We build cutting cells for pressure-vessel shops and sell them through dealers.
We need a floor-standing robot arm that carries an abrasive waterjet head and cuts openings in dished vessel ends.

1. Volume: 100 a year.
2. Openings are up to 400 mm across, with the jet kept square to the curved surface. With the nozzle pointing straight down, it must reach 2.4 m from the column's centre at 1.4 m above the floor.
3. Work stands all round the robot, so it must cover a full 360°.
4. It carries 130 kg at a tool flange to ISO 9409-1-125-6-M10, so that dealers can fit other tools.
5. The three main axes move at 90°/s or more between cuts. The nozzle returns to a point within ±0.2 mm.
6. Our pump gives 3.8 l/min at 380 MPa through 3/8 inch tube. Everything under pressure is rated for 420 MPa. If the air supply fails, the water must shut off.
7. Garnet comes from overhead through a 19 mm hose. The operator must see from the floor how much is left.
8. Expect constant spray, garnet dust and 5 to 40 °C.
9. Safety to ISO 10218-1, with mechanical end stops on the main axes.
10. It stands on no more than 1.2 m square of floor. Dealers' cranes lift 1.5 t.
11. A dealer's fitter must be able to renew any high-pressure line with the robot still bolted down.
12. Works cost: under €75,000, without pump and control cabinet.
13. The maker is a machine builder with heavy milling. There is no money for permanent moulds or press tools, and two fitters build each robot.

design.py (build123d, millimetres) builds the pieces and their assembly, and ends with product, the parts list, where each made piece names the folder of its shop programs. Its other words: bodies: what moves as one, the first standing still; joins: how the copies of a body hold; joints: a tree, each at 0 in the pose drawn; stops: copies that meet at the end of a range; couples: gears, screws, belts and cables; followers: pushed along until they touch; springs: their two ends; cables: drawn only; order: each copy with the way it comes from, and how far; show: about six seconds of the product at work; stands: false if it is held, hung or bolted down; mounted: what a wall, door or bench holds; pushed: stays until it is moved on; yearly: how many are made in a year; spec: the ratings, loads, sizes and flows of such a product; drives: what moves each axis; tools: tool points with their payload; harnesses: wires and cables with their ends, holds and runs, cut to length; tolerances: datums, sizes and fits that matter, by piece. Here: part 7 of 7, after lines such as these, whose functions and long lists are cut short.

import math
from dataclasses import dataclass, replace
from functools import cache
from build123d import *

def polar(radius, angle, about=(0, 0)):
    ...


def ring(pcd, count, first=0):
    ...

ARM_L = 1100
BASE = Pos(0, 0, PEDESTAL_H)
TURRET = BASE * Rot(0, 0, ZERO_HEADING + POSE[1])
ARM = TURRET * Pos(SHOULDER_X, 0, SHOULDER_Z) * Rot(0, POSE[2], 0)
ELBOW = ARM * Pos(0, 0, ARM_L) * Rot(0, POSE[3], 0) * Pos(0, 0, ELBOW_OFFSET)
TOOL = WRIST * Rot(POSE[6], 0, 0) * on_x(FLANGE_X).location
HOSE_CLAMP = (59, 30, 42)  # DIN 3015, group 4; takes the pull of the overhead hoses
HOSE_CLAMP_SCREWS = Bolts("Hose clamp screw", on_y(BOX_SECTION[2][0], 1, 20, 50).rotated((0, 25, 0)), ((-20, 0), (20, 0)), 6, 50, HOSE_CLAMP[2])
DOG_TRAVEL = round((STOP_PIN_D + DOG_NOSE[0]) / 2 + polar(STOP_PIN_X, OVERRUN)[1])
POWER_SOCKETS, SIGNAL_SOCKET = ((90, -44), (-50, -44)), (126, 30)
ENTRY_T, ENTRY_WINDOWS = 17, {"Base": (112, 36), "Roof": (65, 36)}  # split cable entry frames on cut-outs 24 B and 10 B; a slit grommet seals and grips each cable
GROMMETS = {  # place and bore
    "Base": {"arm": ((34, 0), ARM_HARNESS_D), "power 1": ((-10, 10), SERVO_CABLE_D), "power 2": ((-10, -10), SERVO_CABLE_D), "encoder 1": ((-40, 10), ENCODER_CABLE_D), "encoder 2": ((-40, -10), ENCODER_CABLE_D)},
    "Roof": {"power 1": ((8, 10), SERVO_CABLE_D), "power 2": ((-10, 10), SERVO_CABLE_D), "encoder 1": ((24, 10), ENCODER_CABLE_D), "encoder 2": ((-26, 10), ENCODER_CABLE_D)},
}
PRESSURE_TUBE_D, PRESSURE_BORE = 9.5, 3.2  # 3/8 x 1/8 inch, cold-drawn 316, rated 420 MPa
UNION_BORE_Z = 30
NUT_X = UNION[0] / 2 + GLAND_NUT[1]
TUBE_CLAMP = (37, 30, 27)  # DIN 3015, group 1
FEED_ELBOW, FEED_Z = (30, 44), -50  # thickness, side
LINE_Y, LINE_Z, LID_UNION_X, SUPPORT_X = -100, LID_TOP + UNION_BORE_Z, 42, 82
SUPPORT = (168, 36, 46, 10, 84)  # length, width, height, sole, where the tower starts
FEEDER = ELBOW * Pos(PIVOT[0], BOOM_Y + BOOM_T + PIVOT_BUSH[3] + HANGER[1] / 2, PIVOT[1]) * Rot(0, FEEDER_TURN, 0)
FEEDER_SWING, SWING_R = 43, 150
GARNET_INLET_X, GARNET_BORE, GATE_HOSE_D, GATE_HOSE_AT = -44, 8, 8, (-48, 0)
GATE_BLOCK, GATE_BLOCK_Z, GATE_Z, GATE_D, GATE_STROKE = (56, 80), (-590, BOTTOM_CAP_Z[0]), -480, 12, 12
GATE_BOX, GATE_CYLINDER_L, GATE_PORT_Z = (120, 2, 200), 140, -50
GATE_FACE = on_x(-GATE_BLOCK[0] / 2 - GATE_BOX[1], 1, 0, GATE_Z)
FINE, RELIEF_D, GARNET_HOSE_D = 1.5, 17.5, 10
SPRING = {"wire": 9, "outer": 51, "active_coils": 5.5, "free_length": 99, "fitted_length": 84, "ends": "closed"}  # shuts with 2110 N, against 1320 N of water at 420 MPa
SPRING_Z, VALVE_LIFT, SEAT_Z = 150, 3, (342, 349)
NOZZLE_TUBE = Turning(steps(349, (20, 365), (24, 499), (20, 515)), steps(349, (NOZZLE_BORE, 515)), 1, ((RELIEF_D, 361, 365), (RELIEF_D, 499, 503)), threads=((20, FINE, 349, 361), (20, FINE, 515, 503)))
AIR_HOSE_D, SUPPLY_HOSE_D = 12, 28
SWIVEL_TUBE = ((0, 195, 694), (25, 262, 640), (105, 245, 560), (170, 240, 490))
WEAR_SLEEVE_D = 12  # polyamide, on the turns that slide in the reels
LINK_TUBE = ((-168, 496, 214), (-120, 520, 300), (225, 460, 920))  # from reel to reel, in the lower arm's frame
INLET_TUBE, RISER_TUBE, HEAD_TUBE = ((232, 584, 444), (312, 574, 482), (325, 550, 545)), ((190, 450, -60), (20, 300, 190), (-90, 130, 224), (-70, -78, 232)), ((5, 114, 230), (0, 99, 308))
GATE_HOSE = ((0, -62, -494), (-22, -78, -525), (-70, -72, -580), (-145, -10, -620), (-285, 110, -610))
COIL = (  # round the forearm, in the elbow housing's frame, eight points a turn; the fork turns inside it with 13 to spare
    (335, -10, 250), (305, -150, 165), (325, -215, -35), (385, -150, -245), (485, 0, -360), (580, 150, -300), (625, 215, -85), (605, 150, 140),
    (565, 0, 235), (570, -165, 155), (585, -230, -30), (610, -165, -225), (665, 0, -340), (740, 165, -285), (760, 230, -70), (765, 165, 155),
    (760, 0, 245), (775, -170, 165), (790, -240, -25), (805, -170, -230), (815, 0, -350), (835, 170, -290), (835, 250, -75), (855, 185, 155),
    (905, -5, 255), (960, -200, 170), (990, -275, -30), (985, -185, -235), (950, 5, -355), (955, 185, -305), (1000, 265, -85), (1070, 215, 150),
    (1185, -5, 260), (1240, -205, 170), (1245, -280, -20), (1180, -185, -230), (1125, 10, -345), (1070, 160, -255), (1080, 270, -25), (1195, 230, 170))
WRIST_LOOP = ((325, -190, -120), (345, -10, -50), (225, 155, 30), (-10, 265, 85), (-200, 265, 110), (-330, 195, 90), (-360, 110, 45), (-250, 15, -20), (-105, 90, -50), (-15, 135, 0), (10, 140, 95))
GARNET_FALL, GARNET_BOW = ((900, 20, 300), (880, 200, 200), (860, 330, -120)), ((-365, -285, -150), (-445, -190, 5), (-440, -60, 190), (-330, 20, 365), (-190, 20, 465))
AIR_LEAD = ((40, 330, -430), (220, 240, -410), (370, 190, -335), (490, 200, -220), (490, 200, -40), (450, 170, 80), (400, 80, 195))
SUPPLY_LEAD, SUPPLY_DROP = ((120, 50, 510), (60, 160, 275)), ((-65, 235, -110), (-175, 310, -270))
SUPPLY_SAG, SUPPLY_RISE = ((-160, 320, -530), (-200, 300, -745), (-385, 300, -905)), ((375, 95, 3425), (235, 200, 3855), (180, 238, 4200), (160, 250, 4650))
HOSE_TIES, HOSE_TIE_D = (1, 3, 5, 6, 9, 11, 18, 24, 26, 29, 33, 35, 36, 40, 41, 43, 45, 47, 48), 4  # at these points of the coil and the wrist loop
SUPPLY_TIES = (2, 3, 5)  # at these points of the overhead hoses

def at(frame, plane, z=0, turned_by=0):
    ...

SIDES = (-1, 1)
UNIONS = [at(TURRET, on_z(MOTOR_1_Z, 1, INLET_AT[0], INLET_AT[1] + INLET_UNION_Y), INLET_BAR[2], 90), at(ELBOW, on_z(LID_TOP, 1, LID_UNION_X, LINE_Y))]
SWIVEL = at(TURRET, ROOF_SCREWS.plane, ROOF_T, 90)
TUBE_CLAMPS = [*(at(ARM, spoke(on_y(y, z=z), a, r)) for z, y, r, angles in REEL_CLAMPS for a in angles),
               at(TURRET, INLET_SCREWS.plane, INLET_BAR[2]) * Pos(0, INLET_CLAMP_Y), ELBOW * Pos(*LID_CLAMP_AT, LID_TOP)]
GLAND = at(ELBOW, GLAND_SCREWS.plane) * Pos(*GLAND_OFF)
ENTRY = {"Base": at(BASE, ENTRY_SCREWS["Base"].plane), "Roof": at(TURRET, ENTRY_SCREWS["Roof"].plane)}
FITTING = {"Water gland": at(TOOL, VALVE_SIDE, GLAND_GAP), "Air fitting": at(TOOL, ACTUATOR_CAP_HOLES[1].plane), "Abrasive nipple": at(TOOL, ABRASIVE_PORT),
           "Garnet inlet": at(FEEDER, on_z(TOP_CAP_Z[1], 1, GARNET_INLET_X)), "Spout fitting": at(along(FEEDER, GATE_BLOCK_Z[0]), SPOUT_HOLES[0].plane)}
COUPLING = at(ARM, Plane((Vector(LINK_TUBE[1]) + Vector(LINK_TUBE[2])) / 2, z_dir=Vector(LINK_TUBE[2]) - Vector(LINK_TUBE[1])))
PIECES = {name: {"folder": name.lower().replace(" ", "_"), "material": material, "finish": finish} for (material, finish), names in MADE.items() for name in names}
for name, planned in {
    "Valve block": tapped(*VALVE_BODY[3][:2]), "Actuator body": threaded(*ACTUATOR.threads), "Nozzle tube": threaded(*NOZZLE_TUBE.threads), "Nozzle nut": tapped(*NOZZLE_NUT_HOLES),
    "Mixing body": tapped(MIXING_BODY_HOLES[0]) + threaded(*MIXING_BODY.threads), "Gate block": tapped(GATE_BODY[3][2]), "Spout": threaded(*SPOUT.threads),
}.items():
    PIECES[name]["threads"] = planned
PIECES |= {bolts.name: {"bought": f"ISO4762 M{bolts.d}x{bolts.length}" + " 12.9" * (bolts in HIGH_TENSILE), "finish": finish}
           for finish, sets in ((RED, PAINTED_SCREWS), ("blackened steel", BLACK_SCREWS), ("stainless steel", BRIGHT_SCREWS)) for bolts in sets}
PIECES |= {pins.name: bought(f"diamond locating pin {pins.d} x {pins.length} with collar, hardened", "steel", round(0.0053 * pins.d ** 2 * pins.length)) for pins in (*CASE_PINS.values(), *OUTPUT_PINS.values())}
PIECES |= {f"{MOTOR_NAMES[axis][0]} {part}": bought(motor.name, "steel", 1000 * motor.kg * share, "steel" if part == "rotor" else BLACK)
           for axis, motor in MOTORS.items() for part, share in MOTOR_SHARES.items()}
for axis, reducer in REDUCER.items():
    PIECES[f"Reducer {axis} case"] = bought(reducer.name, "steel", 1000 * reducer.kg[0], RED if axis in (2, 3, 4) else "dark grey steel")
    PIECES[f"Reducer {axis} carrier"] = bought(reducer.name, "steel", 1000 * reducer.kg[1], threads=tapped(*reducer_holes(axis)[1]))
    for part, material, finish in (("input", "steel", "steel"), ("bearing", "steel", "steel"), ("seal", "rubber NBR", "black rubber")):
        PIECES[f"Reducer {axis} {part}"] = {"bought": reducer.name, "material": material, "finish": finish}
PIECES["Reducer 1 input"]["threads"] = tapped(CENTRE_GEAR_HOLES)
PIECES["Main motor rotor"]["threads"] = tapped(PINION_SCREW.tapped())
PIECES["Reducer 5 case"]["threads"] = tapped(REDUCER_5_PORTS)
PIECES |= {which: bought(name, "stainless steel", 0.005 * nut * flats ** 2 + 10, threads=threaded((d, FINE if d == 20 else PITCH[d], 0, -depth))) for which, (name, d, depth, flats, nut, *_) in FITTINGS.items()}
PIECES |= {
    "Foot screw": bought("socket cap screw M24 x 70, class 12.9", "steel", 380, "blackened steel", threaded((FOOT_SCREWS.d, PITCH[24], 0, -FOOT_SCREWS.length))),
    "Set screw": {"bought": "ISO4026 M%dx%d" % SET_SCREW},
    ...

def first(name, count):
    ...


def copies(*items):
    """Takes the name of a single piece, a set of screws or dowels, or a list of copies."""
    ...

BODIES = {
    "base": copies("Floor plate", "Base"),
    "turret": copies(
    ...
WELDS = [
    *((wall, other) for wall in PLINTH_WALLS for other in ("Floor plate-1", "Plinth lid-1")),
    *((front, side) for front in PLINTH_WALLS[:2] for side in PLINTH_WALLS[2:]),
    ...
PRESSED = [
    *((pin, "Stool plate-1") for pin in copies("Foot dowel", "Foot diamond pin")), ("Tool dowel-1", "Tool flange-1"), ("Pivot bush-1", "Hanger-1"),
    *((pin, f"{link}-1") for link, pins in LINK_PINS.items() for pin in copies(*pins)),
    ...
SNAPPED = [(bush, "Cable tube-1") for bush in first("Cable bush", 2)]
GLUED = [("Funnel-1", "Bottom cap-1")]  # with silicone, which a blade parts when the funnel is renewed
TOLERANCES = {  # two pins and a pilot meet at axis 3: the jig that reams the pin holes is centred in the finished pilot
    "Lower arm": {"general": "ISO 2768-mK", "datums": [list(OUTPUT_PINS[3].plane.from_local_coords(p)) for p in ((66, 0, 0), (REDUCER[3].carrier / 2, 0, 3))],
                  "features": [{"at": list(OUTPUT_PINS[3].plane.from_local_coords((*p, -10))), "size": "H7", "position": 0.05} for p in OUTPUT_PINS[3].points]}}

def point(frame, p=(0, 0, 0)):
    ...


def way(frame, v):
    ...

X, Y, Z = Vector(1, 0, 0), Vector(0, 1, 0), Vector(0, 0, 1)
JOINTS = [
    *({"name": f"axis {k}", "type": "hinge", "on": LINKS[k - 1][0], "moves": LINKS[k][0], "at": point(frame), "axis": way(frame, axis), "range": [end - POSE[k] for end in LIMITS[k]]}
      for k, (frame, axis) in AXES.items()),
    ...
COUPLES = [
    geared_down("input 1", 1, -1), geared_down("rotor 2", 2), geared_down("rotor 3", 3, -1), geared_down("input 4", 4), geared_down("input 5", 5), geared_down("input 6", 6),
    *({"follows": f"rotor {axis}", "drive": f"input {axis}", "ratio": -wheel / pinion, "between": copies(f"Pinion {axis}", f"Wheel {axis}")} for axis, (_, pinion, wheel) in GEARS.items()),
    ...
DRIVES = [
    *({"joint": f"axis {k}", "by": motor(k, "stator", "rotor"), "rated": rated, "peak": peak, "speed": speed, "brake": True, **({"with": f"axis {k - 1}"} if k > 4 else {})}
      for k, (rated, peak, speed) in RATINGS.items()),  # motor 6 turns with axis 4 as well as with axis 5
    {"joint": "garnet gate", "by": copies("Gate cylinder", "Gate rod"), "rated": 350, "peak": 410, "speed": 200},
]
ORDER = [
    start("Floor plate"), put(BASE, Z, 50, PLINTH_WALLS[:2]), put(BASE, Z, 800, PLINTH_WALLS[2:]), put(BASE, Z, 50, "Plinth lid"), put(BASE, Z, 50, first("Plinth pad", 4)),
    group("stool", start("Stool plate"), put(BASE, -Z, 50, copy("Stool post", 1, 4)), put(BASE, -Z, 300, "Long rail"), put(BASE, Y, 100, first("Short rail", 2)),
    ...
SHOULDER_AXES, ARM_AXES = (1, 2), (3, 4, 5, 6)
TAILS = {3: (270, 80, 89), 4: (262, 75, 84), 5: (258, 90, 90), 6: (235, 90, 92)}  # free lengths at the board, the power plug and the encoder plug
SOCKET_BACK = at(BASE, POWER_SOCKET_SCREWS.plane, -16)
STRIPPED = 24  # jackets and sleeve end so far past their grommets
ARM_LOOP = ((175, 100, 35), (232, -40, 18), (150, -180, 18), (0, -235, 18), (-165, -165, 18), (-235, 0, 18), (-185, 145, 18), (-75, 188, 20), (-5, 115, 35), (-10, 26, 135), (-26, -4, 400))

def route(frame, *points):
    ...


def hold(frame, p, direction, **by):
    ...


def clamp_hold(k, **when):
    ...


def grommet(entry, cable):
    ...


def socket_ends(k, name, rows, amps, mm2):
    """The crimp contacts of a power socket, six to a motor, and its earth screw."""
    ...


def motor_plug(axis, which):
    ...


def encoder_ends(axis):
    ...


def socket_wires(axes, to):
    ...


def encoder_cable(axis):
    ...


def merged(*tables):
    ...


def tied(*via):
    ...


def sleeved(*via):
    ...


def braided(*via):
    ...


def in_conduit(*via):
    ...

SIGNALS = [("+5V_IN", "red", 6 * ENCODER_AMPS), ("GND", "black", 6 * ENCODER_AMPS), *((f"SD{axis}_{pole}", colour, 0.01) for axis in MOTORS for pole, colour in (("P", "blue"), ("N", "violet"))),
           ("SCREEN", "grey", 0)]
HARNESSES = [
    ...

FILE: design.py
    {"name": "Arm", "after": "Conduit gland-1",
     "ends": merged(socket_ends(1, "Arm power socket", len(ARM_AXES), 16, 4), *(motor_plug(axis, "power") | encoder_ends(axis) for axis in ARM_AXES)),
     "holds": {
        "root": hold(ENTRY["Base"], (*GROMMETS["Base"]["arm"][0], ENTRY_T / 2 + STRIPPED), Z), "entry": grommet("Base", "arm"),
        "hood": clamp_hold(1, after="@hood"), "shoulder": clamp_hold(2), "elbow": clamp_hold(3), "gland": hold(GLAND, (0, 0, 13), -Z, by="Conduit gland-1"),
        "split": hold(ELBOW, (-95, -70, -26), (-1, 0.3, 0)), "fork 3": hold(ELBOW, (0, 45, -236), Y), "fork 4": hold(ELBOW, (-130, -80, -100), X),
        "fork 5": hold(ELBOW, (-176, -76, 90), Z), "fork 6": hold(ELBOW, (-176, 76, 90), Z)},
     "runs": [
        tied("socket", 245, "root"), ["socket", 80, "earth"], sleeved("root", STRIPPED, "entry"),
        sleeved("entry", 2170, *route(BASE, *ARM_LOOP), *route(TURRET, (-30, -42, 484), (-85, -92, 494), (-125, -145, 515)), "hood"),
        in_conduit("hood", 760, *route(TURRET, (-30, -180, 725), (90, -240, 765), (275, -270, 755), (385, -285, 795), (400, -280, 895)), "shoulder"),
        in_conduit("shoulder", 735, *route(ARM, (-88, -265, 560)), "elbow"),
        in_conduit("elbow", 785, *route(ARM, (-62, -305, 1020), (-125, -375, 1150), (-125, -400, 1255), (-85, -360, 1350), (-35, -280, 1420)), "gland"),
        braided("gland", 155, "split"),
        braided("split", 370, *route(ELBOW, (-150, -10, -60), (-115, 20, -145), (-45, 5, -195)), "fork 3"),
        braided("split", 310, *route(ELBOW, (-172, -66, -62)), "fork 4"),
        braided("split", 175, *route(ELBOW, (-165, -68, 5)), "fork 5"),
        braided("split", 250, *route(ELBOW, (-165, 10, -10)), "fork 6"),
        *([f"{end} {axis}", length, to] for axis in ARM_AXES for end, length, to in zip(("board", "power", "encoder"), TAILS[axis], ("root", f"fork {axis}", f"fork {axis}")))],
     "wires": socket_wires(ARM_AXES, "power"), "cables": [encoder_cable(axis) for axis in ARM_AXES]},
    {"name": "Signal", "after": "Encoder board-1",
     "ends": {"board": {"board": "Encoder board-1", "ref": "J7"},
              "socket": {"on": "Signal socket-1", "by": "solder", "at": point(SOCKET_BACK, (*SIGNAL_SOCKET, 2)), "out": way(SOCKET_BACK, -Z),
                         "pins": {str(k): point(SOCKET_BACK * Pos(*SIGNAL_SOCKET, 2), p) for k, p in enumerate(ring(15, 10) + ring(7, 5), 1)}}},
     "runs": [{"via": ["board", 95, "socket"], "cover": "twisted"}],
     "wires": [[net, f"board.{k}", f"socket.{k}", f"AWG24 {colour}", amps] for k, (net, colour, amps) in enumerate(SIGNALS, 1)]},
]


# ---------------------------------------------------------------- pressure tube, air and garnet
# Water at 380 MPa enters at the elbow under the stool plate, and rises through axis 1 in the standpipe to the swivel.
# The tube then winds in the reels at axes 2 and 3, and as a coil round axes 4 to 6, where the valve's air hose is tied to it.
# Clamps anchor each spiral to its reel and steady the tube beside each union, so that no winding moment reaches a union. The span between the reels hangs free;
# the collets of its coupling grip the plain tube, and carry its bending past the threads.
# Garnet and two air hoses at 6 bar hang, above the feeder's sweep, from a spring balancer on the cell's jib, which pays out 1 m; the arm's farthest pose takes 0.6 m.
# Each hose has its solenoid valve there: water starts before garnet, and stops after it.

def carried(body, frame, points):
    return [(body, Vector(point(frame, p))) for p in points]


def line(d, finish, leaves, enters, *stretches):
    """A tube or hose through these points, with the ways in which it leaves its first fitting and enters its last. A point in a clamp brings its own way."""
    stations = [station for stretch in stretches for station in stretch]
    points = [station[1] for station in stations]
    ways = [leaves, *((b - a).normalized() + (c - b).normalized() for a, b, c in zip(points, points[1:], points[2:])), enters]
    return {"d": d, "finish": finish, "through": [[body, list(p), list(Vector(*own or [v]).normalized())] for (body, p, *own), v in zip(stations, ways)]}


def wound(z, first_point, last_point, count):
    """Points of a spiral about a line along y, from one (radius, angle, y) to the other."""
    rows = ([a + (b - a) * k / (count - 1) for a, b in zip(first_point, last_point)] for k in range(count))
    return [(polar(r, angle)[0], y, z + polar(r, angle)[1]) for r, angle, y in rows]


def beside(points, offset):
    return [Vector(p) + Vector(offset) for p in points]


def clamped(body, k, side=-1):
    """Both mouths of a tube clamp."""
    mouths = carried(body, TUBE_CLAMPS[k - 1], [(0, end * side * TUBE_CLAMP[1] / 2, TUBE_CLAMP[2] / 2) for end in SIDES])
    return [(*mouth, way(TUBE_CLAMPS[k - 1], side * Y)) for mouth in mouths]


def coil(off):
    """The coil and the wrist loop, moved so far along their axes."""
    turns, loop = beside(COIL, (off, 0, 0)), beside(WRIST_LOOP, (0, 0, off))
    return [*carried("elbow", ELBOW, turns[:32]), *carried("forearm", ELBOW, turns[32:]), *carried("wrist", TOOL, loop[:4]), *carried("tool", TOOL, loop[4:])]


def overhead(rise_off, sag_off):
    """From the balancer down to the elbow, so far beside the garnet hose."""
    return [*carried("base", Location(), beside(SUPPLY_RISE[::-1], rise_off)), *carried("elbow", ELBOW, beside(SUPPLY_SAG[::-1], sag_off))]


def hose_tie(k, air_hose, carrier, carrier_d):
    """A tie round the air hose and the line that carries it, at their point k."""
    (body, a), (_, b) = carrier[k], air_hose[k]
    apart = (b - a).normalized()
    across = (carrier[k + 1][1] - carrier[k - 1][1]).cross(apart).normalized()
    r, s = ((d + HOSE_TIE_D) / 2 for d in (carrier_d, AIR_HOSE_D))
    band = (b + across * s, b + apart * s, b - across * s, a - across * r, a - apart * r, a + across * r, b + across * s + apart * AIR_HOSE_D)
    return line(HOSE_TIE_D, "white plastic", apart, apart, [(body, p) for p in band])


SHOULDER_SPIRAL, ELBOW_SPIRAL = wound(0, (263, -160, 528), (240, -1289, 488), 26), wound(ARM_L, (262, -15, 425), (234, 1345, 463), 31)
SHOULDER_TURNS = carried("turret", ARM, SHOULDER_SPIRAL[:12]) + carried("lower arm", ARM, SHOULDER_SPIRAL[12:])
ELBOW_TURNS = carried("lower arm", ARM, ELBOW_SPIRAL[:16]) + carried("elbow", ARM, ELBOW_SPIRAL[16:])
TIED = (PRESSURE_TUBE_D + AIR_HOSE_D) / 2 + 0.5
COILED_TUBE, COILED_HOSE = coil(0), coil(TIED)
HUNG_SUPPLY, HUNG_AIR, HUNG_GATE_AIR = overhead((0, 0, 0), (0, 0, 0)), *(overhead((-22, y, 0), (18, y, -14)) for y in (0, TIED))
LINES = [
    line(PRESSURE_TUBE_D, "stainless steel", way(TURRET, Y), way(TURRET, Y),
         carried("turret", SWIVEL, [(NUT_X, 0, UNION_BORE_Z)]), carried("turret", TURRET, SWIVEL_TUBE), carried("turret", UNIONS[0], [(-NUT_X, 0, UNION_BORE_Z)])),
    line(PRESSURE_TUBE_D, "stainless steel", way(TURRET, Y), way(COUPLING, Z),
         carried("turret", UNIONS[0], [(NUT_X, 0, UNION_BORE_Z)]), clamped("turret", 5, 1), carried("turret", TURRET, INLET_TUBE), clamped("turret", 1), clamped("turret", 2),
         SHOULDER_TURNS, carried("lower arm", ARM, LINK_TUBE[:2]), carried("lower arm", COUPLING, [(0, 0, -44), (0, 0, -10)])),
    line(PRESSURE_TUBE_D, "stainless steel", way(COUPLING, Z), way(ELBOW, X),
         carried("lower arm", COUPLING, [(0, 0, 10), (0, 0, 44)]), carried("lower arm", ARM, LINK_TUBE[2:]), ELBOW_TURNS, clamped("elbow", 3, 1), clamped("elbow", 4, 1),
         carried("elbow", ELBOW, RISER_TUBE[:-1]), clamped("elbow", 6), carried("elbow", ELBOW, [RISER_TUBE[-1], (LID_UNION_X - NUT_X, LINE_Y, LINE_Z)])),
    line(PRESSURE_TUBE_D, "stainless steel", way(ELBOW, X), way(TOOL, -Y),
         carried("elbow", ELBOW, [(LID_UNION_X + NUT_X, LINE_Y, LINE_Z), *((SUPPORT_X + SUPPORT[0] + x, LINE_Y, LINE_Z) for x in (0, 20))]), COILED_TUBE[1:],
         carried("tool", TOOL, HEAD_TUBE), carried("tool", FITTING["Water gland"], [(0, 0, 30)])),
    line(AIR_HOSE_D, "#2f5f9e plastic", -Z, way(TOOL, Z),
         HUNG_AIR, carried("elbow", ELBOW, AIR_LEAD), COILED_HOSE[:-1],
         carried("tool", TOOL, [(0, 50, 42)]), carried("tool", FITTING["Air fitting"], [(0, 0, 32)])),
    line(SUPPLY_HOSE_D, "#4a4644 rubber", -Z, way(FEEDER, -Z),
         HUNG_SUPPLY, carried("elbow", ELBOW, SUPPLY_DROP[::-1]),
         carried("elbow", at(ELBOW, HOSE_CLAMP_SCREWS.plane), [(0, k * HOSE_CLAMP[1] / 2, HOSE_CLAMP[2] / 2) for k in (3, 1, -1, -3)]),
         carried("elbow", ELBOW, SUPPLY_LEAD[::-1]), carried("feeder", FITTING["Garnet inlet"], [(-30, 35, 75), (0, 0, 24)])),
    line(GARNET_HOSE_D, "#c9c2b2 plastic", way(FEEDER, -Z), way(FITTING["Abrasive nipple"], -Z),
         carried("feeder", FITTING["Spout fitting"], [(0, 0, 36), (0, 0, 56)]), carried("elbow", ELBOW, GARNET_FALL), carried("tool", TOOL, GARNET_BOW),
         carried("tool", FITTING["Abrasive nipple"], [(0, 0, 38)])),
    line(GATE_HOSE_D, "#8e9094 plastic", way(FEEDER, X), Z,
         carried("feeder", at(FEEDER, GATE_FACE), [(*GATE_HOSE_AT, z) for z in (GATE_PORT_Z + 14, -10, 4)]), carried("feeder", FEEDER, GATE_HOSE),
         carried("elbow", ELBOW, [*beside(COIL[7:8], (2 * TIED, 0, 0)), *beside(AIR_LEAD[4::-1], (0, TIED, 0))]), HUNG_GATE_AIR[::-1]),
    *(line(WEAR_SLEEVE_D, "#b4b4b0 plastic", turns[2][1] - turns[0][1], turns[-1][1] - turns[-3][1], turns[1:-1]) for turns in (SHOULDER_TURNS, ELBOW_TURNS)),
    *(hose_tie(k, COILED_HOSE, COILED_TUBE, PRESSURE_TUBE_D) for k in HOSE_TIES),
    *(hose_tie(k, HUNG_AIR, HUNG_SUPPLY, SUPPLY_HOSE_D) for k in SUPPLY_TIES),
]


# ---------------------------------------------------------------- at work: it lifts clear, comes back, and cuts a 400 mm opening

CLEAR, ABOVE, PIERCE = (35, -28, 30, -45, -20, 40), (-3, -7, 2, -5, 4, 4), (0, 0, 0, 0, 0, 0)
OPENING = ((3.2, -5.1, 6.2, 2.5, -2, 0.3), (4.5, -10.7, 16.3, 8.3, -5, -5.4), (2.6, -13.3, 24.4, 14.8, -7.1, -15.1), (-1.5, -11.1, 25.9, 17.1, -7.3, -22.6),
           (-5.1, -5.9, 19.8, 13.1, -5.9, -21.8), (-5.7, -0.9, 9.8, 6.3, -3.2, -14.3), (-3.5, 1.6, 1.5, 1.4, -0.6, -5.6), PIERCE)
FEEDER_LIFTS = 4  # off its ring, when the forearm dips by so much more


def go(angles, seconds, **how):
    swing = max(0, angles[1] + angles[2] - FEEDER_LIFTS)
    return {"move": {**{f"axis {k}": angle for k, angle in enumerate(angles, 1)}, "feeder": round(swing, 1)}, "seconds": seconds, **how}


def jet(on):
    return {"move": {"water valve": VALVE_LIFT * on, "garnet gate": GATE_STROKE * on}, "seconds": 0.3}


SHOW = [go(CLEAR, 1.4), go(ABOVE, 1.2), go(PIERCE, 0.6), jet(True), *(go(angles, 0.4, steady=True) for angles in OPENING), jet(False)]

product = {
    "name": "Six-axis abrasive waterjet robot on a pedestal",
    "yearly": 100,
    "pieces": PIECES,
    "bodies": BODIES,
    "joins": [*([*pair, "weld"] for pair in WELDS), *([*pair, "press"] for pair in PRESSED), *([*pair, "snap"] for pair in SNAPPED),
              *([*pair, "glue"] for pair in GLUED), ["Guard sleeve-1", "Base floor-1", "rests"]],
    "joints": JOINTS,
    "stops": [
        {"joint": "water valve", "at": 0, "between": ["Needle-1", "Valve seat-1"]},
        {"joint": "water valve", "at": VALVE_LIFT, "between": ["Piston-1", "Actuator cap-1"]},
        *({"joint": "garnet gate", "at": end, "between": ["Gate rod-1", "Gate cylinder-1"]} for end in (0, GATE_STROKE)),
        *({"joint": "feeder", "at": end, "between": ["Hanger-1", buffer]} for end, buffer in zip((0, FEEDER_SWING), first("Feeder buffer", 2))),
        *({"joint": "stop dog", "at": side * DOG_TRAVEL, "between": [buffer, "Base-1"]} for side, buffer in zip(SIDES, first("Dog buffer", 2))),
    ],
    "couples": COUPLES,
    "followers": [{"joint": "stop dog", "between": ["Stop dog-1", "Stop pin-1"], "pushed": True}],
    "drives": DRIVES,
    "tools": [{"on": "Tool flange-1", "at": point(TOOL), "payload_kg": 130}],
    "springs": [{"copy": "Valve spring-1", "from": ["tool", point(TOOL, (0, 0, SPRING_Z))], "to": ["piston", point(TOOL, (0, 0, SPRING_Z + SPRING["fitted_length"]))]}],
    "harnesses": HARNESSES,
    "cables": LINES,
    "tolerances": TOLERANCES,
    "order": ORDER,
    "show": SHOW,
    "stands": False,
    "mounted": ["Floor plate-1"],
    "spec": {
        "grams": 2310000,
        "loads": [{"in": wetted, "bar": 4200} for wetted in copies("Valve block", "Nozzle tube", "Standpipe")],
        "flows": [{"of": "water", "bar": 3800, "in": point(FITTING["Water gland"], (0, 0, 28)), "out": point(TOOL, (0, 0, NOZZLE_TUBE.outside[-1][1] - 2)),
                   "open": {"water valve": VALVE_LIFT}, "shut": {"water valve": 0}, "bore": 1},
                  {"of": "water", "bar": 3800, "in": point(BASE, (0, 15, FEED_Z)), "out": point(SWIVEL, (25, 0, UNION_BORE_Z)), "bore": 2.5}],
    },
}
